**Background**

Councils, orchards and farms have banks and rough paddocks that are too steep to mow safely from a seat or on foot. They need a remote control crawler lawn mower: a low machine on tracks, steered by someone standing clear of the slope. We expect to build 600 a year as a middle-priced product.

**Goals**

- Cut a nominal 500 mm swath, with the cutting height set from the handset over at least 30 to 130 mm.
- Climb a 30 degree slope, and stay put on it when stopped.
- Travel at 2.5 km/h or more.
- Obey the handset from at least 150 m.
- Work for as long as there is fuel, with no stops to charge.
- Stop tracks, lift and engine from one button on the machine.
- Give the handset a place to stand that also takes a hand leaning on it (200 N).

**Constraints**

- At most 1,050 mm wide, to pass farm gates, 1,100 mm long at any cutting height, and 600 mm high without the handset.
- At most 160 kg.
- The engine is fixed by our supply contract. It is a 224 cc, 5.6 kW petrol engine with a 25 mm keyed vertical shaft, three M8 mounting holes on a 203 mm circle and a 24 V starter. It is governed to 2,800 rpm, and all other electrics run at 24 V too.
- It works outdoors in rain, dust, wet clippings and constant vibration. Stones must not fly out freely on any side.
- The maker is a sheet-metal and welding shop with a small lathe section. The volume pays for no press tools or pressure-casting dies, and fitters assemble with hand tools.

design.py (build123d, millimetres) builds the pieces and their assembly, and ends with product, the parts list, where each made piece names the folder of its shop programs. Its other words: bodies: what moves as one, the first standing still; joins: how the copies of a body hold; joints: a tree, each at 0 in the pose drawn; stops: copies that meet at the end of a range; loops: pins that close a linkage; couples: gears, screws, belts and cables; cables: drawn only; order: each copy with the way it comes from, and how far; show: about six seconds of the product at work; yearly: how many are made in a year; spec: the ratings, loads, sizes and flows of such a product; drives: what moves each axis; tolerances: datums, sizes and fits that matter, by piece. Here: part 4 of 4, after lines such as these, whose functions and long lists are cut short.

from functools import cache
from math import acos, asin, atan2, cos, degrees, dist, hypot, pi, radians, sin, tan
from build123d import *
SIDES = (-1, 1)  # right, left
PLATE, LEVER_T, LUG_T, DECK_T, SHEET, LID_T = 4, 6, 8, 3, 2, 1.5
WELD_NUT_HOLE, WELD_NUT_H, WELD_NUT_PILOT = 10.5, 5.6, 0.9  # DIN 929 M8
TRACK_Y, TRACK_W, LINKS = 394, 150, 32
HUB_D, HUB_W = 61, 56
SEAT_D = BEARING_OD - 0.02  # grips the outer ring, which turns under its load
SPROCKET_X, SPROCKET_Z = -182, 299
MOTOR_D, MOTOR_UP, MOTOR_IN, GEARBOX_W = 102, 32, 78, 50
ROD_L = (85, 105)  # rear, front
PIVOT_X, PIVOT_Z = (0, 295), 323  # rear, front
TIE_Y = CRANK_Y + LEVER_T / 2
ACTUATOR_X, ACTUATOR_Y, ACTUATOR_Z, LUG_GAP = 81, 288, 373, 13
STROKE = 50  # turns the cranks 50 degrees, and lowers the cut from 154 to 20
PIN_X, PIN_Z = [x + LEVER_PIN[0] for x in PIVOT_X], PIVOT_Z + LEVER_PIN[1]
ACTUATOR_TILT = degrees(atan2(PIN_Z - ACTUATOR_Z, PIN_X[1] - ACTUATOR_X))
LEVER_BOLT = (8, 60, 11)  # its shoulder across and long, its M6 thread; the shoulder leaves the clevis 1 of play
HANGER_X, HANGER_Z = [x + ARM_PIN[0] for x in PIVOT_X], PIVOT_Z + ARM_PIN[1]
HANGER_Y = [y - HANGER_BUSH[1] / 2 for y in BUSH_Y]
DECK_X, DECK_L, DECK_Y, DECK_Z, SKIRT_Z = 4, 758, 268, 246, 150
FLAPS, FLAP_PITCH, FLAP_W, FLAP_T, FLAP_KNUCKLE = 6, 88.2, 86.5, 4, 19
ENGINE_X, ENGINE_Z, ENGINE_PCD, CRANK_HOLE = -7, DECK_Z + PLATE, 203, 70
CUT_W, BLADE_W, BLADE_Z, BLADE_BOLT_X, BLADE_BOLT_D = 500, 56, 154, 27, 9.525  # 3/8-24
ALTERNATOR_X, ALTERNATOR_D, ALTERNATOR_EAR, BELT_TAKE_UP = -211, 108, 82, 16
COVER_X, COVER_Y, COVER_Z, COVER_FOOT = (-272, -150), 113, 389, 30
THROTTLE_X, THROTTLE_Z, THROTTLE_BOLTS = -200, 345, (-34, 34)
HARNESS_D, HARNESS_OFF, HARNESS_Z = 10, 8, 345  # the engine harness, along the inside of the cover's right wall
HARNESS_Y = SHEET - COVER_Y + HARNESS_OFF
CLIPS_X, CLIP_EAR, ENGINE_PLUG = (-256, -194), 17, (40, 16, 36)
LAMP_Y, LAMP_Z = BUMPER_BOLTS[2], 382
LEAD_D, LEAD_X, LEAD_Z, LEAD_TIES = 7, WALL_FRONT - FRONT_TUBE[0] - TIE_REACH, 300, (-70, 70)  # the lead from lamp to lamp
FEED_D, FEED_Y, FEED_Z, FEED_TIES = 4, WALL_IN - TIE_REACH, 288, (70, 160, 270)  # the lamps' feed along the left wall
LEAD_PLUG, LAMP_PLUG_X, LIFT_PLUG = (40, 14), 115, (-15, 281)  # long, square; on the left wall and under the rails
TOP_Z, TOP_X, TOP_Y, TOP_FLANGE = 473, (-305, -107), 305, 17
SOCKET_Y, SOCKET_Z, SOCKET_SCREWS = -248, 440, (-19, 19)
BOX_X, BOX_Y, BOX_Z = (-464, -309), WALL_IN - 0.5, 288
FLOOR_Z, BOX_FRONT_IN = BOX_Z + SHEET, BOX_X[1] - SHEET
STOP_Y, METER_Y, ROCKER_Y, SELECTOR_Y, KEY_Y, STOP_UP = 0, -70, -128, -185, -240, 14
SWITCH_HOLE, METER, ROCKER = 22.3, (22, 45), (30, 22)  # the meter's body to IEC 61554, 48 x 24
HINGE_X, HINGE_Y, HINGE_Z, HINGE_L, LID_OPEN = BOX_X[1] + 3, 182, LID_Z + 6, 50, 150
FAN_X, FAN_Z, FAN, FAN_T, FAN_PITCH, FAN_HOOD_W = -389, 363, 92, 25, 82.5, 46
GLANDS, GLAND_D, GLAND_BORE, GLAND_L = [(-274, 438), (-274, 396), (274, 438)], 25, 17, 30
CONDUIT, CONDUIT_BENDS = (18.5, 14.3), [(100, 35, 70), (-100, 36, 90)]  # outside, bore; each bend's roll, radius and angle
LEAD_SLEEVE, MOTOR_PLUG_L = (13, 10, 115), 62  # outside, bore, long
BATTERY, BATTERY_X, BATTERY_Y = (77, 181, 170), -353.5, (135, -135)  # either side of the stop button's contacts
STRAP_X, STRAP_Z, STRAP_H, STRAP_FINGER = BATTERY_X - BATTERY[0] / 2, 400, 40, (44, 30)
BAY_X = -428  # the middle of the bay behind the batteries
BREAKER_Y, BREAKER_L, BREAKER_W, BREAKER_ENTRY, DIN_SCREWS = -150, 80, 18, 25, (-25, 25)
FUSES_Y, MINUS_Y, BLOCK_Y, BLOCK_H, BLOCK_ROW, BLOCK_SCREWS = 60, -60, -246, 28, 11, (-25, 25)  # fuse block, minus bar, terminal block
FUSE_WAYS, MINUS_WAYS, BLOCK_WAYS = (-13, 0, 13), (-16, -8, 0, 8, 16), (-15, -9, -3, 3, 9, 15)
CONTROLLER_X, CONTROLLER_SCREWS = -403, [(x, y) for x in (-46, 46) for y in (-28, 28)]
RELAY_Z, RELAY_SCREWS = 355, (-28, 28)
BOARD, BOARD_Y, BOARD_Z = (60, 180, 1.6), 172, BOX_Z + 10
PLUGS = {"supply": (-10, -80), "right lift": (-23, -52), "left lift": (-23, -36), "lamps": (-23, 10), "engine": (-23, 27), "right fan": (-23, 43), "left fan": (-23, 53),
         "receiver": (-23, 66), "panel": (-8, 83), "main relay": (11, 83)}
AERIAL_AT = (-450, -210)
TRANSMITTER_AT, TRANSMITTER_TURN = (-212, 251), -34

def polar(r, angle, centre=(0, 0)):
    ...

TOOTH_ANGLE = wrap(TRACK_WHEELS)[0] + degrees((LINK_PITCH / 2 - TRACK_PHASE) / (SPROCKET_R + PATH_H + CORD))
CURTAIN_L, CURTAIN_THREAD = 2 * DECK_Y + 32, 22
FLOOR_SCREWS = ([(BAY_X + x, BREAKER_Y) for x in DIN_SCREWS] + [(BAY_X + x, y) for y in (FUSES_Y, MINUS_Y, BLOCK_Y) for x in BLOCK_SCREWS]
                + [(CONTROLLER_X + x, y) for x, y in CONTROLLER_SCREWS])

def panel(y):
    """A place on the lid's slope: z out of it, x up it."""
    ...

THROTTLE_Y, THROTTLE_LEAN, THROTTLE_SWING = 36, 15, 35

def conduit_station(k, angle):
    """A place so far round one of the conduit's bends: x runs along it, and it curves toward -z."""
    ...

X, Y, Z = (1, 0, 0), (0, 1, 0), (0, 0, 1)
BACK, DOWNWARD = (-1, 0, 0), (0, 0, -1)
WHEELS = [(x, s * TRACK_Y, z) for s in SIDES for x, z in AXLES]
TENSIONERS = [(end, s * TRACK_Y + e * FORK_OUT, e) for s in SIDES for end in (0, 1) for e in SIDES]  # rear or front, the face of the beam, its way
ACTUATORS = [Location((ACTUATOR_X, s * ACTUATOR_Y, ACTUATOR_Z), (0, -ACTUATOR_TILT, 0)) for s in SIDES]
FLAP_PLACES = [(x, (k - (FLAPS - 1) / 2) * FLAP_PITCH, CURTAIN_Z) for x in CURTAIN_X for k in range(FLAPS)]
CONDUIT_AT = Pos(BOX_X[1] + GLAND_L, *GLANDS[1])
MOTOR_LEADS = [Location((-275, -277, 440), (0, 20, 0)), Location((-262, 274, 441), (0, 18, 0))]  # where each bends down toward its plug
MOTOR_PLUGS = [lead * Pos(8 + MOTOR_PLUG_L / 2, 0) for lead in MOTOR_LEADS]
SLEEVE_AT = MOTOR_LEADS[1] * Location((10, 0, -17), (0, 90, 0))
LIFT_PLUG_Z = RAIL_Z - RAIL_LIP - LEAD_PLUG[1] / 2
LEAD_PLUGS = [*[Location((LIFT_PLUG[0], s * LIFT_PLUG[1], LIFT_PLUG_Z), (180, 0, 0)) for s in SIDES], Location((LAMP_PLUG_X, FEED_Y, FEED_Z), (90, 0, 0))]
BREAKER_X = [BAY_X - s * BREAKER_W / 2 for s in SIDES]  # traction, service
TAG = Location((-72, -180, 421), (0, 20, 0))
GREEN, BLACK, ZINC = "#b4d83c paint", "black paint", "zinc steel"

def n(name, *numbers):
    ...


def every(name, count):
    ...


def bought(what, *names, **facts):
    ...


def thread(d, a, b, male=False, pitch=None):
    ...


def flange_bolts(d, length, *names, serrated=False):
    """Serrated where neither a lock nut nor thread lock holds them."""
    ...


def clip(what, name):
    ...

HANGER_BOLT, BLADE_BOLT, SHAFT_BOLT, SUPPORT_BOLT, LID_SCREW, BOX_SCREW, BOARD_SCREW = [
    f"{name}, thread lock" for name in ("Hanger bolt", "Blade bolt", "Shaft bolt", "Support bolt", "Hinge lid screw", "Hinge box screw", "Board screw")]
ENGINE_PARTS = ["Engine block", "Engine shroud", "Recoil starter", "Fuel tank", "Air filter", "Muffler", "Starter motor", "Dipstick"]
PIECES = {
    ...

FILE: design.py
    **clip("shaft circlip DIN 471 16 x 1, groove 15.2 x 1.1", "Pivot circlip"),
    **clip("shaft circlip DIN 471 10 x 1, groove 9.6 x 1.1", "Actuator circlip"),
    **clip("shaft circlip DIN 471 8 x 0.8, groove 7.6 x 0.9", "Clevis circlip"),
    **bought("headed pin 10 x 25 with circlip groove", "Actuator pin", material="steel", finish=ZINC),
    **bought("headed pin 8 x 20 with circlip groove", "Clevis pin", material="steel", finish=ZINC),
    **bought("parallel key DIN6885 A 6 x 6 x 32, steel C45", "Sprocket key", material="steel C45", finish="bright steel"),
    **bought("parallel key DIN6885 A 8 x 7 x 50, steel C45", "Crankshaft key", material="steel C45", finish="bright steel"),
    **bought("thick washer DIN 6340 10.5 x 28 x 4", "Roller washer", material="steel", finish="blackened steel"),
    **bought("shim ring DIN 988 16 x 22 x 1.5", "Pivot shim", material="steel", finish="bright steel"),
    **bought("lock washer DIN 127 B 8", "Support lock washer", material="steel", finish=ZINC),
    **bought("large washer 8.4 x 30 x 3", "Shaft washer", material="steel", finish=ZINC),
    **bought("hexagon shoulder bolt 8 x 60, thread M6, class 10.9", "Lever bolt", material="steel, class 10.9", finish=ZINC,
             threads=[thread(6, (0, 0, -LEVER_BOLT[1]), (0, 0, -sum(LEVER_BOLT[1:])), True)]),
    **bought("blade bolt 3/8-24 UNF x 1 1/4, grade 8, with locking patch", "Blade centre bolt", material="steel, class 10.9", finish=ZINC,
             threads=[thread(BLADE_BOLT_D, (0, 0, 0), (0, 0, -32), True)]),
    **bought(f"ROD M10x{ROD_L[0]}", "Rear tension rod", finish="blackened steel"),
    **bought(f"ROD M10x{ROD_L[1]}", "Front tension rod", finish="blackened steel"),
    **flange_bolts(6, 16, "Flag bolt", "Cover bolt", "Throttle bolt", "Strap bolt", "Clip bolt"),
    **flange_bolts(6, 20, "Guard bolt"),
    **flange_bolts(8, 16, BLADE_BOLT),
    **flange_bolts(8, 16, "Alternator bolt", "Top plate bolt", serrated=True),
    **flange_bolts(8, 20, HANGER_BOLT, SHAFT_BOLT, "Box bolt"),
    **flange_bolts(8, 25, "Gearbox bolt"),
    **flange_bolts(8, 25, "Engine bolt", serrated=True),
    **flange_bolts(8, 75, "Bumper bolt", "Hood bolt"),
    **flange_bolts(10, 25, "Axle bolt", serrated=True),
    **bought("ISO4017 M8x20", SUPPORT_BOLT),
    **bought("ISO7089 M6", "Lever washer"),
    **bought("ISO7089 M8", "Support washer"),
    **bought("ISO7089 M16", "Pivot washer"),
    **bought("ISO4032 M8", "Clevis lock nut"),
    **bought("ISO4032 M10", "Tension nut"),
    **bought("ISO10511 M4", "Socket nut", "Fan nut", "Floor nut", "Relay nut"),
    **bought("ISO7040 M6", "Flag nut", "Guard nut", "Cover nut", "Throttle nut", "Strap nut", "Aerial nut", "Lever nut", "Clip nut"),
    **bought("ISO7040 M8", "Gearbox nut", "Bumper nut", "Hood nut", "Box nut"),
    **bought("ISO7040 M10", "Curtain nut"),
    **bought("ISO7045 M3x6", BOARD_SCREW),
    **bought("ISO7045 M4x12", "Socket screw", "Floor screw", "Relay screw"),
    **bought("ISO7045 M4x35", "Fan screw"),
    **bought("ISO7045 M4x6", LID_SCREW),
    **bought("ISO7380 M5x10", BOX_SCREW),
    **bought("hexagon weld nut DIN 929 M8", "Arm nut", "Top plate nut", material="mild steel S235", finish=GREEN, threads=[thread(8, (0, 0, -WELD_NUT_PILOT), (0, 0, WELD_NUT_H))]),
    **bought("MAGNET 20x2", "Lid magnet"),
    **bought("CLINCH M5", "Hinge nut"),
    **bought("STANDOFF M3x10", "Standoff"),
}

HANDS = list(zip((1, 2), SIDES, ("right", "left")))
WHEEL_NAMES = [f"{hand} {wheel}" for _, _, hand in HANDS for wheel in ("rear idler", "roller", "front idler")]
WHEEL_COPIES = ["Idler-1", "Roller-1", "Idler-2", "Idler-3", "Roller-2", "Idler-4"]
TENSION_RODS = [f"{('Rear', 'Front')[end]} tension rod-{k // 4 * 2 + k % 2 + 1}" for k, (end, _, _) in enumerate(TENSIONERS)]
FUSES = ["Charging fuse-1", "Run fuse-1", "Board fuse-1"]
TRANSMITTER_COPIES = [*n("Transmitter"), *n("Transmitter controls"), *n("Transmitter screen"), *n("Transmitter handle"), *every("Transmitter toggle", 4)]

BODIES = {
    "frame": ["Side wall right-1"],
    **{name: [copy, *n("Wheel bearing outer ring", 2 * k + 1, 2 * k + 2), *n("Wheel circlip", 2 * k + 1, 2 * k + 2)] for k, (name, copy) in enumerate(zip(WHEEL_NAMES, WHEEL_COPIES))},
    "front crank": [*every("Outer lever", 2), *every("Front crank", 2), "Cross tube-1", *every("Front pivot pin", 2), *every("Lever bolt", 2), *every("Lever washer", 2), *every("Lever nut", 2),
                    *[c for name in ("Pivot shim", "Pivot washer", "Pivot circlip", "Arm nut", "Hanger bush", HANGER_BOLT) for c in n(name, 3, 4)]],
    "deck": [*[f"{name}-1" for name in ("Deck", "Engine plate", "Rear deck tube", "Front deck tube", *ENGINE_PARTS, "Alternator", "V-belt", "Belt guard", "Alternator cover", "Throttle body", "Engine plug")],
             *every("Engine bolt", 3), *[c for name in ("Curtain nut", "Guard bolt", "Guard nut", "Cover bolt", "Cover nut") for c in every(name, 4)],
             *[c for name in ("Deck hanger", "Slotted hanger", "Curtain rod", "Rod flag", "Flag bolt", "Flag nut", "Alternator bolt", "Throttle bolt", "Throttle nut",
                             "Harness clip", "Clip bolt", "Clip nut") for c in every(name, 2)]],
    "blade": ["Crankshaft-1", "Crankshaft key-1", "Engine pulley-1", "Blade adapter-1", "Blade-1", "Blade centre bolt-1", *every(BLADE_BOLT, 2)],
    "alternator": ["Alternator pulley-1"],
    "throttle": ["Throttle lever-1"],
    "lid": [*[f"{name}-1" for name in ("Lid", "Lid seal", "Emergency stop body", "Emergency stop button", "Emergency stop contacts", "Voltmeter", "Lamp switch",
                                      "Main switch", "Main switch knob", "Main switch contacts", "Key switch")],
            *every("Hinge lid leaf", 2), *every(LID_SCREW, 4), *every("Switch nut", 3)],
    "transmitter": TRANSMITTER_COPIES,
    "tag": ["Oil warning tag-1"],
    "lead sleeve": ["Lead sleeve-1"],
    **{f"flap {k}": [f"Curtain flap-{k}", f"Flap sleeve-{k}"] for k in range(1, 2 * FLAPS + 1)},
}
for k, s, hand in HANDS:
    BODIES[f"{hand} sprocket"] = [f"{name}-{k}" for name in ("Sprocket", "Output shaft", "Sprocket key", "Shaft washer", SHAFT_BOLT, "Support bearing outer ring")]
    BODIES[f"{hand} rear crank"] = [f"Rear crank {hand}-1", *[f"{name}-{k}" for name in ("Crank hub", "Rear pivot pin", "Pivot shim", "Pivot washer", "Pivot circlip", "Arm nut", "Hanger bush", HANGER_BOLT)]]
    BODIES[f"{hand} tie rod"] = [*n("Tie rod", k), *n("Clevis", k, k + 2), *n("Clevis lock nut", k, k + 2), *n("Clevis pin", k), *n("Clevis circlip", k)]
    BODIES[f"{hand} actuator"] = [*n("Actuator motor", k), *n("Actuator barrel", k)]
    BODIES[f"{hand} plug"] = n("Motor plug", k)
    BODIES[f"{hand} ram"] = n("Actuator rod", k)


def joined(how, host, *copies):
    return [[copy, host, how] for copy in copies]


# Welds are MIG, the sleeves' seams are dressed flush, the weld nuts are projection-welded; all before the powder coat.
JOINS = [
    *joined("weld", "Cross tube-1", *every("Outer lever", 2), *every("Front crank", 2)),
    *joined("weld", "Deck-1", "Engine plate-1", "Rear deck tube-1", "Front deck tube-1", *every("Deck hanger", 2), *every("Slotted hanger", 2)),
    *joined("weld", "Engine plate-1", "Rear deck tube-1", "Front deck tube-1"),
    *joined("weld", "Front deck tube-1", *every("Deck hanger", 2)),
    *joined("weld", "Bumper-1", *every("Tow lug", 2), *every("Bumper sleeve", 4)),
    *joined("weld", "Front cross member-1", *every("Cross member sleeve", 4), *every("Hood sleeve", 2)),
    *joined("weld", "Rear cross member-1", *every("Rear knee", 2)),
    *joined("weld", "Box tray-1", *every("Box end", 2), *every("Top plate bracket", 2)),
    *[[tension_rod, f"Tension bracket-{k}", "weld"] for k, tension_rod in enumerate(TENSION_RODS, 1)],
    *[[f"Wheel bearing outer ring-{k + 1}", WHEEL_COPIES[k // 2], "press"] for k in range(12)],
    *[[f"Pivot bush-{k + 1}", f"Pivot sleeve-{k // 2 + 1}", "press"] for k in range(8)],
    *[[f"Curtain flap-{k}", f"Flap sleeve-{k}", "overmould"] for k in range(1, 2 * FLAPS + 1)],
    *joined("press", "Box tray-1", *every("Standoff", 6), *every("Hinge nut", 4)),
    *joined("glue", "Box tray-1", *every("Battery pad", 2), *every("Lid magnet", 3)),
    *joined("glue", "Side wall left-1", *every("Wall cable tie", 3), "Lead plug-3"),
    *joined("glue", "Alternator cover-1", "Engine plug-1"),
    *joined("glue", "Lid-1", "Lid seal-1"),
    *joined("glue", "Front cross member-1", *every("Cable tie", 2)),
    *joined("snap", "Breaker rail-1", "Traction breaker-1", "Service breaker-1"),
    *joined("snap", "Lid-1", "Voltmeter-1", "Lamp switch-1"),
    *joined("press", "Fuse block-1", *FUSES),  # pushed into the holders' spring contacts
]
for k, s, hand in HANDS:
    outer, inner = [[4 * k - 3 + 2 * end + (e * s > 0) for end in (0, 1)] for e in (1, -1)]
    JOINS += [
        *joined("weld", f"Side wall {hand}-1", "Front cross member-1", "Rear cross member-1", f"Beam {hand}-1", f"Post-{k}", f"Rail floor-{k}", f"Rear knee-{k}", f"Wall rib-{k}", *n("Pivot sleeve", k, k + 2),
                *n("Actuator lug", 2 * k - 1, 2 * k), *n("Gusset", 2 * k - 1, 2 * k)),
        *joined("weld", f"Beam {hand}-1", f"Inner cheek-{k}", f"Support pad-{k}", *n("Tension lug", *outer), *n("Gusset", 2 * k - 1, 2 * k)),
        *joined("weld", f"Rail floor-{k}", f"Wall rib-{k}", "Front cross member-1"),
        *joined("glue", f"Rail floor-{k}", f"Lead plug-{k}"),
        *joined("weld", f"Inner cheek-{k}", *n("Tension lug", *inner)),
        *joined("weld", f"Support plate-{k}", f"Support foot-{k}", f"Support pin-{k}", *n("Support rib", 2 * k - 1, 2 * k)),
        *joined("weld", f"Rear crank {hand}-1", f"Crank hub-{k}", f"Arm nut-{k}"),
        *joined("weld", f"Front crank-{k}", f"Arm nut-{k + 2}"),
        *joined("weld", f"Post-{k}", f"Top plate nut-{k}"),
        *joined("weld", f"Top plate bracket-{k}", f"Top plate nut-{k + 2}"),
        *joined("weld", f"Box end-{k}", f"Fan hood-{k}"),
        *joined("glue", f"Lamp-{k}", f"Lamp lens-{k}"),  # sealed in by the lamp's maker
        *joined("glue", f"Battery strap-{k}", f"Strap pad-{k}"),
        *joined("press", f"Sprocket-{k}", f"Support bearing outer ring-{k}"),
    ]


def hinge(name, on, at, moves=None, axis=Y, **more):
    return {"name": name, "type": "hinge", "on": on, "moves": moves or name, "at": list(at), "axis": list(axis), **more}


RAM_WAY = [cos(radians(ACTUATOR_TILT)), 0, sin(radians(ACTUATOR_TILT))]
JOINTS = [
    *[hinge(f"{hand} sprocket", "frame", (SPROCKET_X, s * TRACK_Y, SPROCKET_Z)) for _, s, hand in HANDS],
    *[hinge(name, "frame", wheel) for name, wheel in zip(WHEEL_NAMES, WHEELS)],
    *[hinge(f"{hand} actuator", "frame", (ACTUATOR_X, s * ACTUATOR_Y, ACTUATOR_Z)) for _, s, hand in HANDS],
    *[{"name": f"{hand} lift", "type": "slide", "on": f"{hand} actuator", "moves": f"{hand} ram", "at": [PIN_X[1], s * ACTUATOR_Y, PIN_Z], "axis": RAM_WAY, "range": [-STROKE, 0]}
      for _, s, hand in HANDS],
    hinge("front crank", "frame", (PIVOT_X[1], 0, PIVOT_Z)),
    *[hinge(f"{hand} rear crank", "frame", (PIVOT_X[0], s * TIE_Y, PIVOT_Z)) for _, s, hand in HANDS],
    *[hinge(f"{hand} tie rod", "front crank", (PIN_X[1], s * TIE_Y, PIN_Z)) for _, s, hand in HANDS],
    hinge("deck", "front crank", (HANGER_X[1], 0, HANGER_Z)),
    hinge("blade", "deck", (ENGINE_X, 0, ENGINE_Z), axis=DOWNWARD),
    hinge("alternator", "deck", (ALTERNATOR_X, 0, DECK_Z), axis=DOWNWARD),
    hinge("throttle", "deck", (THROTTLE_X, COVER_Y + THROTTLE_Y, THROTTLE_Z), range=[-THROTTLE_SWING, 0], holds_by=["Throttle body-1", "Throttle lever-1"]),
    hinge("lid", "frame", (HINGE_X, 0, HINGE_Z), range=[0, LID_OPEN], holds_by="hand"),  # three magnets keep it shut, and open it leans 60 degrees past upright
    {"name": "transmitter", "type": "slide", "on": "frame", "moves": "transmitter", "at": [*TRANSMITTER_AT, TOP_Z], "axis": list(Z), "range": [0, 300], "loose": True},
    {"name": "tag", "type": "ball", "on": "deck", "moves": "tag", "at": list((TAG * Pos(-8, 0, -10)).position), "axis": list(Z), "range": [-20, 20], "slack": True},
    # The motors' plugs and the sleeve hang on their leads
    *[{"name": name, "type": "ball", "on": "frame", "moves": name, "at": list(place.position), "axis": list(X), "slack": True}
      for name, place in [*[(f"{hand} plug", MOTOR_LEADS[k - 1] * Pos(8, 0)) for k, _, hand in HANDS], ("lead sleeve", SLEEVE_AT)]],
    *[hinge(f"flap {k}", "deck", place, slack=True) for k, place in enumerate(FLAP_PLACES, 1)],
]
LOOPS = [{"between": between, "at": place, "axis": list(Y), **more} for _, s, hand in HANDS for between, place, more in [
    ([f"{hand} ram", "front crank"], [PIN_X[1], s * ACTUATOR_Y, PIN_Z], {}),
    ([f"{hand} tie rod", f"{hand} rear crank"], [PIN_X[0], s * TIE_Y, PIN_Z], {}),
    (["deck", f"{hand} rear crank"], [HANGER_X[0], s * HANGER_Y[0], HANGER_Z], {"type": "slot", "along": list(X)})]]


def put(copies, way=None, travel=60, **more):
    return {"put": copies if isinstance(copies, list) else [copies], **({"from": list(way), "travel": travel} if way else {}), **more}


def group(name, *steps):
    return {"group": name, "steps": list(steps)}


def across(s):
    return (0, s, 0)


def frame_steps():
    for k, s, hand in HANDS:
        outer, inner = [[4 * k - 3 + 2 * end + (e * s > 0) for end in (0, 1)] for e in (1, -1)]
        yield group(f"{hand} beam", put(f"Beam {hand}-1"), put(f"Inner cheek-{k}", DOWNWARD), put(f"Support pad-{k}", Z), put(n("Tension lug", *outer), across(s)), put(n("Tension lug", *inner), across(-s)))
        yield group(f"{hand} side", put(f"Side wall {hand}-1"), put(n("Pivot sleeve", k, k + 2), across(s)), put([*n("Actuator lug", 2 * k - 1, 2 * k), f"Post-{k}"], Z),
                    put(f"Rail floor-{k}", DOWNWARD, 170), put(f"Wall rib-{k}", across(-s), 40), put(f"Top plate nut-{k}", DOWNWARD, 15), put(f"@{hand} beam", across(s)), put(n("Gusset", 2 * k - 1, 2 * k), Z))
    yield group("front cross member", put("Front cross member-1"), put(every("Cross member sleeve", 4), BACK, 45), put(every("Hood sleeve", 2), DOWNWARD, 65))
    yield from [put("@right side"), put("@front cross member", Y), put("Rear cross member-1", Y), put("@left side", Y), put(every("Rear knee", 2), DOWNWARD, 170)]
    for k, s, _ in HANDS:
        yield put(n("Pivot bush", 2 * k - 1, 2 * k + 3), across(s), 20)
        yield put(n("Pivot bush", 2 * k, 2 * k + 4), across(-s), 20)


def wheel_steps():
    for k, (name, wheel) in enumerate(zip(WHEEL_NAMES, WHEEL_COPIES)):
        a, b = 2 * k + 1, 2 * k + 2
        bearing = lambda i: [f"Wheel bearing outer ring-{i}", f"Wheel bearing inner ring-{i}"]
        yield group(name, put(wheel), put(f"Wheel circlip-{a}", across(-1), 30), put(f"Wheel circlip-{b}", Y, 30), put(bearing(a), across(-1), 30), put(f"Axle-{k + 1}", Y, 80), put(bearing(b), Y, 40),
                    put(f"Axle spacer-{a}", across(-1), 25), put(f"Axle spacer-{b}", Y, 25))
        yield put(f"@{name}", DOWNWARD, 160)
    for k, (end, _, e) in enumerate(TENSIONERS, 1):
        yield group(f"tensioner {k}", put(f"Tension bracket-{k}"), put(TENSION_RODS[k - 1], (1 - 2 * end, 0, 0), 20), put(f"Tension nut-{2 * k - 1}", (1 - 2 * end, 0, 0), 70))
        yield put(f"@tensioner {k}", (2 * end - 1, 0, 0), 55)
        yield put(f"Tension nut-{2 * k}", (1 - 2 * end, 0, 0), 45)
    for first, e in ((1, -1), (2, 1)):
        yield put(n("Roller washer", first, first + 2), across(e), 20)
        yield put(n("Axle bolt", *range(first, 13, 2)), across(e), 30)


def drive_steps():
    for k, s, hand in HANDS:
        out, four, three = across(s), range(4 * k - 3, 4 * k + 1), range(3 * k - 2, 3 * k + 1)
        yield put([f"{name}-{k}" for name in ("Track gearbox", "Track motor", "Track motor cap", "Track motor brake", "Output shaft")], path=[[0, 0, 20], [0, 100 * s, 0]])
        yield from [put(n("Gearbox bolt", *four), across(-s), 30), put(n("Gearbox nut", *four), out, 20)]
        yield put(f"Sprocket key-{k}", (cos(radians(TOOTH_ANGLE)), 0, sin(radians(TOOTH_ANGLE))), 20)
        yield from [put(f"{name}-{k}", out, 70) for name in ("Sprocket", "Shaft washer", SHAFT_BOLT)]
        yield put([f"Support bearing outer ring-{k}", f"Support bearing inner ring-{k}"], out, 30)
        yield group(f"{hand} support", put(f"Support plate-{k}"), put(f"Support pin-{k}", across(-s), 20), put(f"Support foot-{k}", across(-s), 20), put(n("Support rib", 2 * k - 1, 2 * k), across(-s), 20))
        yield from [put(f"@{hand} support", out), put(f"Support shim-{k}", out, 45), *[put(n(name, *three), Z, 22) for name in ("Support washer", "Support lock washer", SUPPORT_BOLT)]]


def lift_steps():
    yield group("front crank", put("Cross tube-1"), *[put(f"{name}-{k}", across(s), 90) for name in ("Front crank", "Outer lever") for k, s, _ in HANDS],
                *[put(f"Arm nut-{k + 2}", across(-s), 15) for k, s, _ in HANDS])
    yield put("@front crank", Z, 150)
    for k, s, hand in HANDS:
        yield group(f"{hand} rear crank", put(f"Rear crank {hand}-1"), put([f"Crank hub-{k}", f"Arm nut-{k}"], across(-s), 15))
        yield from [put(f"@{hand} rear crank", across(-s), 30), put(f"Pivot shim-{k}", DOWNWARD, 45), put(f"Pivot shim-{k + 2}", DOWNWARD, 45),
                    put([f"Rear pivot pin-{k}", f"Front pivot pin-{k}"], across(s), 85)]
        yield from [put(n(name, k, k + 2), across(-s), 15) for name in ("Pivot washer", "Pivot circlip")]
    flaps = range(1, 2 * FLAPS + 1)
    yield from [group(f"flap {k}", put(f"Flap sleeve-{k}"), put(f"Curtain flap-{k}", Y, 100)) for k in flaps]  # the rubber is moulded onto the sleeve
    yield group("deck", put("Deck-1"), put([*every("Deck hanger", 2), *every("Slotted hanger", 2)], Z), put(["Rear deck tube-1", "Front deck tube-1"], Z, 100), put("Engine plate-1", Z, 100),
                *[put(f"@flap {k}", DOWNWARD, 100) for k in flaps], put(every("Curtain rod", 2), Y, CURTAIN_L),
                put(every("Rod flag", 2), Y, 25), put(every("Flag bolt", 2), Y, 25), put(every("Flag nut", 2), across(-1), 15),
                put(n("Curtain nut", 1, 3), across(-1), 25), put(n("Curtain nut", 2, 4), Y, 25))
    yield put("@deck", DOWNWARD, 250)
    for k, s, hand in HANDS:
        yield from [put(n(name, k, k + 2), across(-s), 25) for name in ("Hanger bush", HANGER_BOLT)]
        yield group(f"{hand} tie rod", put(f"Tie rod-{k}"), *[put(f"{name}-{k + 2 * end}", (2 * end - 1, 0, 0), 35) for name in ("Clevis lock nut", "Clevis") for end in (0, 1)])
        yield put(f"@{hand} tie rod", path=[[0, 0, 25], [-45, 0, 0], [0, 0, 80]])
        yield from [put(f"Clevis pin-{k}", across(s), 30), put(f"Clevis circlip-{k}", across(-s), 10)]
        yield put([f"Actuator {name}-{k}" for name in ("motor", "barrel", "rod")], path=[[-60, 0, 0], [0, 0, 100]], turn={"at": [PIN_X[1], 0, PIN_Z], "axis": list(Y), "angle": 15})
        yield from [put([f"Actuator pin-{k}", f"Lever bolt-{k}"], across(s), 80), put(f"Actuator circlip-{k}", path=[[0, -4 * s, 0], [0, 0, 150]]),
                    *[put(f"Lever {name}-{k}", path=[[0, -18 * s, 0], [-35, 0, 0], [0, 0, 150]]) for name in ("washer", "nut")]]

def engine_steps():
    yield put([*[f"{name}-1" for name in ENGINE_PARTS], "Crankshaft-1"], Z, 300)
    yield from [put(every("Engine bolt", 3), DOWNWARD, 30), put("Crankshaft key-1", X, 15), put("Engine pulley-1", DOWNWARD, 80)]
    yield from [put(["Alternator-1", "Alternator pulley-1"], Z, 200), put("V-belt-1", in_place="wound"), put(every("Alternator bolt", 2), DOWNWARD, 20)]  # the belt is rolled on
    yield from [put("Blade adapter-1", DOWNWARD), put("Belt guard-1", DOWNWARD, 110), put(every("Guard bolt", 4), DOWNWARD, 25)]
    yield from [put(n("Guard nut", 2 * k - 1, 2 * k), path=[[0, 0, 18], [0, 90 * s, 0], [0, 0, 300]]) for k, s, _ in HANDS]
    yield from [put("Blade-1", DOWNWARD), put(["Blade centre bolt-1", *every(BLADE_BOLT, 2)], DOWNWARD, 40)]
    yield group("cover", put("Alternator cover-1"), put(["Throttle body-1", "Throttle lever-1"], Y), put(every("Throttle bolt", 2), Y, 25), put(every("Throttle nut", 2), across(-1), 15),
                put([*every("Harness clip", 2), "Engine plug-1"], Y, 20), put(every("Clip bolt", 2), across(-1), 25), put(every("Clip nut", 2), Y, 15))
    yield from [put("@cover", Z, 250), put(every("Cover bolt", 4), Z, 20), put(every("Cover nut", 4), DOWNWARD, 15), put("Oil warning tag-1", Z, 160)]


def box_steps():
    yield group("box", put("Box tray-1"), *[put(f"{name}-{k}", across(s)) for name in ("Box end", "Fan hood") for k, s, _ in HANDS], put(every("Top plate bracket", 2), X),
                put(n("Top plate nut", 3, 4), DOWNWARD, 15), put(every("Lid magnet", 3), BACK, 10),
                put(every("Standoff", 6), DOWNWARD, 15), put(every("Hinge nut", 4), BACK, 10),
                put(n("Cable gland", 1, 3), X, 20), put(["Cable gland-2", "Conduit-1"], X, 20), put(every("Gland nut", 3), BACK, 12))
    yield from [put("@box", BACK, 120), put(n("Box bolt", 1, 3), Z, 25), put(n("Box nut", 1, 3), DOWNWARD, 16), put(n("Box bolt", 2, 4), path=[[-40, 0, 0], [0, 0, 220]]), put(n("Box nut", 2, 4), X, 16)]
    for k, s, _ in HANDS:
        four = range(4 * k - 3, 4 * k + 1)
        yield from [put(f"Fan-{k}", Z, 160), put(n("Fan screw", *four), across(s), 40), put(n("Fan nut", *four), across(-s), 12)]
    yield group("lid", put("Lid-1"), *[put(copies, (-1, 0, 1), 60) for copies in (["Emergency stop body-1", "Emergency stop button-1"], ["Main switch-1", "Main switch knob-1"],
                                                                                  ["Key switch-1", "Voltmeter-1", "Lamp switch-1"])], put(every("Switch nut", 3), (1, 0, -1), 50),
                put(["Emergency stop contacts-1", "Main switch contacts-1"], (1, 0, -1), 20), put("Lid seal-1", DOWNWARD, 15),
                *[put([f"Hinge lid leaf-{k}", f"Hinge box leaf-{k}"], Z, 50) for k in (1, 2)], put(every(LID_SCREW, 4), DOWNWARD, 10))
    yield from [put(f"{name}-1", Z, 200) for name in ("Motor controller", "Breaker rail", "Terminal block", "Minus bar", "Fuse block")]
    yield from [put(every("Floor screw", len(FLOOR_SCREWS)), Z, 15), put(every("Floor nut", len(FLOOR_SCREWS)), DOWNWARD, 12), put(FUSES, Z, 15)]
    yield from [put("Main relay-1", path=[[-12, 0, 0], [0, 0, 120]]), put(every("Relay screw", 2), BACK, 15), put(every("Relay nut", 2), X, 12)]
    yield from [put("Traction breaker-1", Z, 200), put("Service breaker-1", Z, 200), put("Relay board-1", Z, 120), put(every(BOARD_SCREW, 6), Z, 10), put("Aerial-1", DOWNWARD, 15), put("Aerial nut-1", Z, 15)]
    yield from [put(every("Battery pad", 2), BACK, 20), put("Battery-1", Z, 190), put("Battery-2", Z, 190)]
    yield from [group(f"strap {k}", put(f"Battery strap-{k}"), put(f"Strap pad-{k}", DOWNWARD, 20)) for k in (1, 2)]
    yield from [put("@strap 1", Z, 190), put("@strap 2", Z, 190), put(every("Strap bolt", 4), X, 20), put(every("Strap nut", 4), BACK, 15)]
    yield from [put("@lid", Z, 220), put(every(BOX_SCREW, 4), path=[[20, 0, 0], [0, 0, 80]])]


def front_steps():
    yield group("bumper", put("Bumper-1"), put(every("Tow lug", 2), X, 20), put(every("Bumper sleeve", 4), BACK, 25))
    yield from [put("@bumper", X), *[put([f"Lamp-{k}", f"Lamp lens-{k}"], Z, 100) for k in (1, 2)], put(every("Bumper bolt", 4), X, 80), put(every("Bumper nut", 4), BACK, 40)]
    yield from [put("Lamp hoods-1", Z, 100), put(every("Hood bolt", 2), Z, 80), put(every("Hood nut", 2), DOWNWARD, 15), put(every("Cable tie", 2), BACK, 20)]
    yield from [put([*every("Wall cable tie", 3), "Lead plug-3"], path=[[0, -10, 0], [0, 0, -160]]), put(n("Lead plug", 1, 2), DOWNWARD, 170)]


def finishing_steps():
    yield from [put("Lead sleeve-1", path=[[0, -40, 0], [0, 0, 120]]), put(every("Motor plug", 2), Z, 80)]
    yield group("top plate", put("Top plate-1"), put("Charging socket-1", X, 30), put(every("Socket screw", 2), X, 15), put(every("Socket nut", 2), BACK, 10))
    yield from [put("@top plate", Z, 80), put(every("Top plate bolt", 4), Z, 20)]
    yield put(every("Track", 2), in_place="wound")  # levered on with the idlers slid in, then tensioned
    yield put(TRANSMITTER_COPIES, Z)


def cable(d, finish, *way):
    """Straight runs between these corners, joined by arcs; a name gives the body that carries the corners after it."""
    body, corners = "frame", []
    for item in way:
        if isinstance(item, str):
            body = item
        else:
            corners.append((body, Vector(item)))
    runs = [b - a for (_, a), (_, b) in zip(corners, corners[1:])]
    through = [(*corners[0], runs[0])]
    for k, (before, after) in enumerate(zip(runs, runs[1:])):
        body, corner = corners[k + 1]
        room = min(before.length * (0.49 if k else 0.9), after.length * (0.49 if k < len(runs) - 2 else 0.9), 50)
        through += [(body, corner - before.normalized() * room, before), (body, corner + after.normalized() * room, after)]
    through.append((*corners[-1], runs[-1]))
    return {"d": d, "finish": finish, "through": [[body, [round(v, 1) for v in point], [round(v, 3) for v in run.normalized()]] for body, point, run in through]}


def conduit():
    """The corners of the cable in the conduit, from its gland on."""
    for k, (_, r, turn) in enumerate(CONDUIT_BENDS):
        for part in (1, 3):
            yield (CONDUIT_AT * conduit_station(k, turn * part / 4) * Pos(0, 0, r / cos(radians(turn / 4)) - r)).position


def gland(k, u, v):
    """The two ends of a gland, for a lead that lies at (u, v) in it."""
    return [(x, GLANDS[k][0] + u, GLANDS[k][1] + v) for x in (BOX_X[1] - 22, BOX_X[1] + GLAND_L + 4)]


def along(place, *runs):
    return [(place * Pos(run, 0)).position for run in runs]


def rise(x, y, z, up):
    return (x, y, z), (x, y, up)


def plug(name, up, aside=0):
    """The first two corners of a lead that rises from the relay board."""
    return rise(BAY_X + PLUGS[name][0] + aside, BOARD_Y + PLUGS[name][1], BOARD_Z + BOARD[2], up)


def terminal(x, y, up):
    """The first two corners of a lead that rises from a block."""
    return rise(BAY_X + x, y, FLOOR_Z + BLOCK_H, up)


def stud(k, s, up):
    """The first two corners of a lead that rises from the controller."""
    return rise(CONTROLLER_X + 18 * k - 27, s * 30, FLOOR_Z + 36, up)


def entry(k, s, out):
    """The first two corners of a lead that leaves a breaker's end face."""
    return [(BREAKER_X[k], BREAKER_Y + s * (BREAKER_L / 2 + run), FLOOR_Z + BREAKER_ENTRY) for run in (-3, out)]


def behind(y, deep, aside):
    """A point behind the panel, beside a switch."""
    return (panel(y) * Pos(0, aside, -deep)).position


def on_motor(y, angle):
    x, z = polar(MOTOR_D / 2, angle, (SPROCKET_X, SPROCKET_Z + MOTOR_UP))
    return x, y, z


def in_sleeve(u):
    return ["lead sleeve", *[(SLEEVE_AT * Pos(0, u, run)).position for run in (-4, LEAD_SLEEVE[2] + 8)], "frame"]


def under_rail(s):
    """Down beside the rail, and under it to an actuator's plug."""
    return [(-92, s * 259, 372), (-92, s * 259, 292), *along(LEAD_PLUGS[s > 0], -45, -LEAD_PLUG[0] / 2)]


RED, SHEATH = "red plastic", "black rubber"
POST_AT = [Vector(STRAP_X + 13, y + s * (BATTERY[1] / 2 - 13), FLOOR_Z + BATTERY[2] - 12) for y in BATTERY_Y for s in (1, -1)]  # minus, plus, minus, plus
RELAY_IN, RELAY_OUT = [Vector(BOX_FRONT_IN - 22, s * 12, RELAY_Z + 34) for s in SIDES]  # the tips of its studs
FUSE_IN, FUSE_OUT = [FUSES_Y + s * BLOCK_ROW for s in SIDES]
PANEL_UNITS = [(KEY_Y, 10), (SELECTOR_Y, 15), (ROCKER_Y, ROCKER[1] / 2), (METER_Y, METER[1] / 2), (STOP_Y, 15)]  # place, half width
ENGINE_PLUG_X = [(sum(CLIPS_X) + s * ENGINE_PLUG[0]) / 2 for s in SIDES]

# Rails
#   24 V traction, 63 A: batteries in series > traction breaker > main relay > motor controller; 10 mm2, also from the relay's studs to the fuse block.
#   24 V service, 50 A: batteries > service breaker > terminal block > engine harness; only the alternator (28 V, 40 A) and the starter are on it, over 6 mm2.
#   24 V charging, 15 A fuse, taken before the main relay: the socket; 1.5 mm2.
#   24 V run, 2 A fuse, taken before the main relay: stop button (NC) > main switch > both fans, voltmeter, the coils of all relays, the board's 5 V regulator; 0.7 A.
#   24 V auxiliary, 10 A fuse, taken behind the main relay: actuators 2 x 3 A; over a 3 A fuse each on the board, lamps 1.5 A, and starter relay with fuel solenoid 1.5 A.
#   Minus: one bar joins the batteries, the controller, the board, the socket and the engine harness.
# Track motors and their brakes: the controller's two bridges and brake outputs, one cable each, 2 x 4 + 2 x 0.5 mm2; 26 A rated, limited to 50 A; a brake closes without current.
# Actuators: the 30 A relays K1 and K2 reverse both; lamps: K3; starter relay: K4. The receiver's pulses go to the board's controller.
# Engine: K5 earths the ignition and lets the fuel solenoid shut when it drops; a broken wire or an open plug shuts the solenoid too. Their leads run on in the engine's own loom.
# The handset alone closes K4 and K5, and only with the panel's key on; K5 drops at the handset's stop, with the key off, when the radio fails, or if the handset doesn't confirm within 10 s of a start that the engine runs.
# The stop button opens the run rail, so the main relay and the board's relays drop: tracks brake, actuators lose their supply, the engine stops.
CABLES = [
    cable(7, RED, POST_AT[1] - (0, 6), POST_AT[2] + (0, 6)),  # link between the batteries
    cable(7, SHEATH, POST_AT[0] - (6, 0), POST_AT[0] - (32, 0), (-428, 212, 376), *terminal(MINUS_WAYS[2], MINUS_Y, 376)[::-1]),  # battery minus
    cable(7, RED, POST_AT[3] - (6, 0), POST_AT[3] - (32, 0), *entry(0, -1, 24)[::-1]),  # battery plus
    cable(4, RED, *[(x, BREAKER_Y - BREAKER_L / 2 - 1.9, FLOOR_Z + BREAKER_ENTRY + 12) for x in BREAKER_X]),  # comb between the breakers
    cable(7, RED, *entry(0, 1, 24), (-414, -84, 364), (-398, -18, 364), RELAY_IN - (30, 0, 4), RELAY_IN - (3, 0, 4)),  # traction breaker to main relay
    cable(7, RED, RELAY_OUT - (3, 0, 4), *stud(3, 1, 385)[::-1]),  # main relay to controller
    cable(7, SHEATH, *stud(0, 1, 350), *terminal(MINUS_WAYS[0], MINUS_Y, 350)[::-1]),  # controller minus
    cable(7, RED, *rise(*RELAY_IN, 420), (-385, -4, 409), (-398, 6, 372), *terminal(FUSE_WAYS[0], FUSE_IN, 362)[::-1]),  # to the charging and run fuses
    cable(4, RED, *[(BAY_X + x, FUSE_IN - 6.9, FLOOR_Z + BLOCK_H - 5) for x in FUSE_WAYS[:2]]),  # their comb
    cable(7, RED, *rise(*RELAY_OUT, 420), (-387, 24, 405), *terminal(FUSE_WAYS[2], FUSE_IN, 388)[::-1]),  # to the board's fuse
    *[cable(3, RED, *terminal(FUSE_WAYS[k], FUSE_OUT, up), *plug("supply", up, aside)[::-1]) for k, up, aside in ((1, 332, -4), (2, 332, 4))],  # run and auxiliary rails
    cable(3, SHEATH, *terminal(MINUS_WAYS[1], MINUS_Y, 340), (-450, -20, 340), (-450, 70, 340), *plug("supply", 342)[::-1]),  # the board's minus
    cable(4.5, RED, *entry(1, 1, 18), (-454, -92, 346), (-454, -200, 346), *terminal(BLOCK_WAYS[0], BLOCK_Y + BLOCK_ROW, 346)[::-1]),  # engine plus
    cable(4.5, SHEATH, *terminal(MINUS_WAYS[3], MINUS_Y, 340), (-402, -92, 340), (-402, -196, 340), *terminal(BLOCK_WAYS[5], BLOCK_Y + BLOCK_ROW, 342)[::-1]),  # engine minus
    cable(5, SHEATH, *plug("engine", 356), (-456, 100, 356), (-456, -196, 356), *terminal(BLOCK_WAYS[2], BLOCK_Y + BLOCK_ROW, 356)[::-1]),  # start, ignition and fuel
    cable(4, SHEATH, *plug("receiver", 378), (-450, 60, 378), *rise(-424, 8, FLOOR_Z + 46, 368)[::-1]),  # receiver's channels
    cable(3, SHEATH, *rise(*AERIAL_AT, FLOOR_Z + 8, 310), (-457, -190, 330), (-457, -30, 330), (-450, -12, 360), *rise(-420, -10, FLOOR_Z + 46, 360)[::-1]),  # aerial
    cable(4, SHEATH, *plug("main relay", 346), (-400, 200, 346), (-400, 60, 346), (-398, 38, 346), (-335, 38, 346), (-335, 21, 346)),  # main relay's coil
    cable(3, SHEATH, *plug("right fan", 364), (-457, 100, 364), (-457, -235, 364), (-429, -252, 394), (-429, SHEET + FAN_T - BOX_Y, 394)),
    cable(3, SHEATH, *plug("left fan", 330), (-426, 240, 330), (-426, BOX_Y - SHEET - FAN_T, 330)),
    cable(6, SHEATH, *plug("panel", 386), (-440, 190, 390), (-410, 34, 402), (-350, 32, 420), (-322, 32, 455), "lid", (-322, -32, 460), (-402, -38, 461), behind(STOP_Y, 30, -38), behind(STOP_Y, 30, -15)),
    *[cable(4, SHEATH, "lid", behind(a, 17, half_a), behind(b, 17, -half_b)) for (a, half_a), (b, half_b) in zip(PANEL_UNITS, PANEL_UNITS[1:])],  # from switch to switch
    cable(9, SHEATH, *stud(1, -1, 380), (-402, -100, 380), (-403, -251, 384), (-369, -273, 438), *along(MOTOR_LEADS[0], 0), "right plug", *along(MOTOR_LEADS[0], 8)),  # right track motor and brake
    cable(9, SHEATH, "right plug", *along(MOTOR_PLUGS[0], MOTOR_PLUG_L / 2, 52), "frame", on_motor(-277, 76)),
    cable(9, SHEATH, *stud(2, 1, 370), (-412, 100, 376), (-402, 250, 380), (-372, 274, 441), *along(MOTOR_LEADS[1], 0), "left plug", *along(MOTOR_LEADS[1], 8)),  # left track motor and brake
    cable(9, SHEATH, "left plug", *along(MOTOR_PLUGS[1], MOTOR_PLUG_L / 2, 42), "frame", (-149, 255, 402), on_motor(252, 46)),
    cable(4.5, SHEATH, *plug("right lift", 348), (-447, 95, 366), (-455, 20, 373), (-451, -189, 375), (-425, -257, 402), (-366, -259, 428), *gland(0, 2.4, -4.4), (-262, -262, 427), (-171, -254, 393), *under_rail(-1)),
    cable(4.5, SHEATH, *plug("left lift", 330), (-402, 170, 330), (-400, 246, 330), (-363, 258, 424), *gland(2, 2.4, -4.6), *in_sleeve(2.4), (-101, 263, 381), *under_rail(1)),
    *[cable(4.5, SHEATH, *along(LEAD_PLUGS[s > 0], LEAD_PLUG[0] / 2, 36), (44, s * 260, LIFT_PLUG_Z), (42, s * 262, 345), (36, s * ACTUATOR_Y, 411),
            f"{hand} actuator", (ACTUATORS[s > 0] * Pos(-2, 0, 40)).position) for _, s, hand in HANDS],
    cable(FEED_D, SHEATH, *plug("lamps", 336), (-408, 205, 336), (-405, 244, 338), (-367, 250, 424), *gland(2, -2.4, -4.6), *in_sleeve(-2.4), (-128, 257, 380), (-100, 258, 364), (-100, 258, 284),
          (-60, FEED_Y, FEED_Z), *along(LEAD_PLUGS[2], -LEAD_PLUG[0] / 2)),
    cable(FEED_D, SHEATH, *along(LEAD_PLUGS[2], LEAD_PLUG[0] / 2), (330, FEED_Y, FEED_Z), (352, 270, FEED_Z), *rise(352, LAMP_Y + 22, LAMP_Z - 22, FEED_Z)[::-1]),
    cable(LEAD_D, SHEATH, *rise(LEAD_X, LAMP_Y - 24, LAMP_Z - 22, LEAD_Z), *rise(LEAD_X, 24 - LAMP_Y, LAMP_Z - 22, LEAD_Z)[::-1]),  # lamp to lamp
    cable(3, RED, *terminal(FUSE_WAYS[0], FUSE_OUT, 384), (-453, 30, 384), (-453, -200, 382), (-420, -257, 410), (-363, -261, 438), *gland(0, 4.4, 3.8), (-240, -255, 426), (-200, -240, 410),
          (-158, SOCKET_Y, SOCKET_Z + 4), (TOP_X[1] - 24, SOCKET_Y, SOCKET_Z + 4)),  # charging socket
    cable(3, SHEATH, *terminal(MINUS_WAYS[4], MINUS_Y, 350), (-400, -96, 352), (-400, -240, 354), (-362, -248, 432), *gland(0, 5.2, 0.2), (-248, -257, 425), (-200, -240, 405),
          (-156, SOCKET_Y, SOCKET_Z - 4), (TOP_X[1] - 24, SOCKET_Y, SOCKET_Z - 4)),
    # The engine harness hangs in a free loop, 280 long, from its conduit to its first clip; these part from 120 to 195 as the deck drops
    cable(HARNESS_D, SHEATH, *terminal(0, BLOCK_Y - BLOCK_ROW, 372), (-352, -256, 392), (-322, *GLANDS[1]), *conduit(), (-218, -208, 264), "deck", (-296, -105, 282),
          (-297, HARNESS_Y, HARNESS_Z), (ENGINE_PLUG_X[0], HARNESS_Y, HARNESS_Z)),
    cable(HARNESS_D, SHEATH, "deck", (ENGINE_PLUG_X[1], HARNESS_Y, HARNESS_Z), (-176, HARNESS_Y, HARNESS_Z), (-154, -100, 327), (-105, -139, 302), (-78, -149, 345), (-53, -148, 345)),  # on to the starter relay
    cable(6, RED, "deck", (-53, -138, 330), (-76, -124, 317), (-120, -84, 296), (-152, -36, 294), (-164, -26, 294)),  # starter relay to alternator
    cable(6, SHEATH, "deck", (-164, 26, 293), (-130, 30, 293), (-93, 33, 293)),  # the alternator's minus to the engine block, as the deck's coat insulates
    cable(6, SHEATH, "deck", (-42, -150, 322), (-42, -150, 300), (-62, -120, 284), (-53, -79.5, 284)),  # the harness's minus to the engine block
    cable(6, RED, "deck", (-13, -161, 319), (8, -163, 316), (20, -147, 310)),  # starter relay to starter
    cable(5, SHEATH, "deck", (THROTTLE_X + 40, COVER_Y + THROTTLE_Y, THROTTLE_Z - 22), (-60, 168, 323), (20, 168, 325), (ENGINE_X + 90, 150, 327)),  # throttle
    cable(1.5, RED, "deck", (-46, -54, 507), (-53, -80, 519), (-50, -108, 474), (-58, -128, 458), (-78, -165, 420), "tag", *[(TAG * Pos(-8, y, -10)).position for y in (8, -0.2)]),  # the tag's string
]

product = {
    "name": "Remote control crawler lawn mower",
    "yearly": 600,
    "pieces": PIECES,
    "bodies": BODIES,
    "joins": JOINS,
    "joints": JOINTS,
    "loops": LOOPS,
    "couples": [
        *[{"follows": name, "drive": f"{name.split()[0]} sprocket", "between": [copy, f"Sprocket-{k // 3 + 1}"], "belt": f"Track-{k // 3 + 1}"} for k, (name, copy) in enumerate(zip(WHEEL_NAMES, WHEEL_COPIES))],
        {"follows": "alternator", "drive": "blade", "between": ["Alternator pulley-1", "Engine pulley-1"], "belt": "V-belt-1"},
    ],
    "stops": [{"joint": "lid", "at": 0, "between": ["Lid-1", "Box end-1"]}, {"joint": "lid", "at": LID_OPEN, "between": ["Hinge lid leaf-1", "Hinge box leaf-1"]}],
    "drives": [
        # 48 N m at 83 rpm is 3 km/h, and 30 degrees of slope ask 39 N m; the peak is the controller's 50 A.
        # The controller is set to start and stop over 0.8 s, which keeps the front down on that slope.
        # A brake holds 47 N m at the sprocket; if it closes while the machine backs down that slope, it can lift the front.
        *[{"joint": f"{hand} sprocket", "by": [f"Track gearbox-{k}", f"Output shaft-{k}"], "rated": 48, "peak": 90, "speed": 500, "brake": True} for k, _, hand in HANDS],
        # Both actuators run together, and their lead screws lock themselves in place of a brake
        *[{"joint": f"{hand} lift", "by": [f"Actuator barrel-{k}", f"Actuator rod-{k}"], "rated": 1500, "peak": 1500, "speed": 6, "brake": True} for k, _, hand in HANDS],
        {"joint": "blade", "by": ["Engine block-1", "Crankshaft-1"], "rated": 12, "peak": 14, "speed": 16800},
    ],
    "cables": CABLES,
    "order": [*frame_steps(), *wheel_steps(), *drive_steps(), *front_steps(), *lift_steps(), *engine_steps(), *box_steps(), *finishing_steps()],
    "show": [
        {"move": {"right lift": -40, "left lift": -40, "blade": 720}, "seconds": 1.5},
        {"move": {"right sprocket": 360, "left sprocket": 360, "blade": 2880}, "seconds": 2, "steady": True},
        {"move": {"right sprocket": 540, "left sprocket": 180, "blade": 4320}, "seconds": 1.2, "steady": True},
        {"move": {"right lift": 0, "left lift": 0, "blade": 5040}, "seconds": 1.5},
    ],
    # JS7 on the drawn seats is 47 N7
    "tolerances": {wheel: {"general": "ISO 2768-mK", "datums": [[SEAT_D / 2 + 3, 0, -HUB_W / 2], [SEAT_D / 2, 0, -15]], "features": [{"at": [SEAT_D / 2, 0, s * 15], "size": "JS7", "ra": 1.6} for s in SIDES]}
                   for wheel in ("Idler", "Roller")},
    "spec": {"grams": 140000, "size": [None, 952, None], "volts": 24, "rpm": 2800, "use": "vehicle, outdoor"},
}
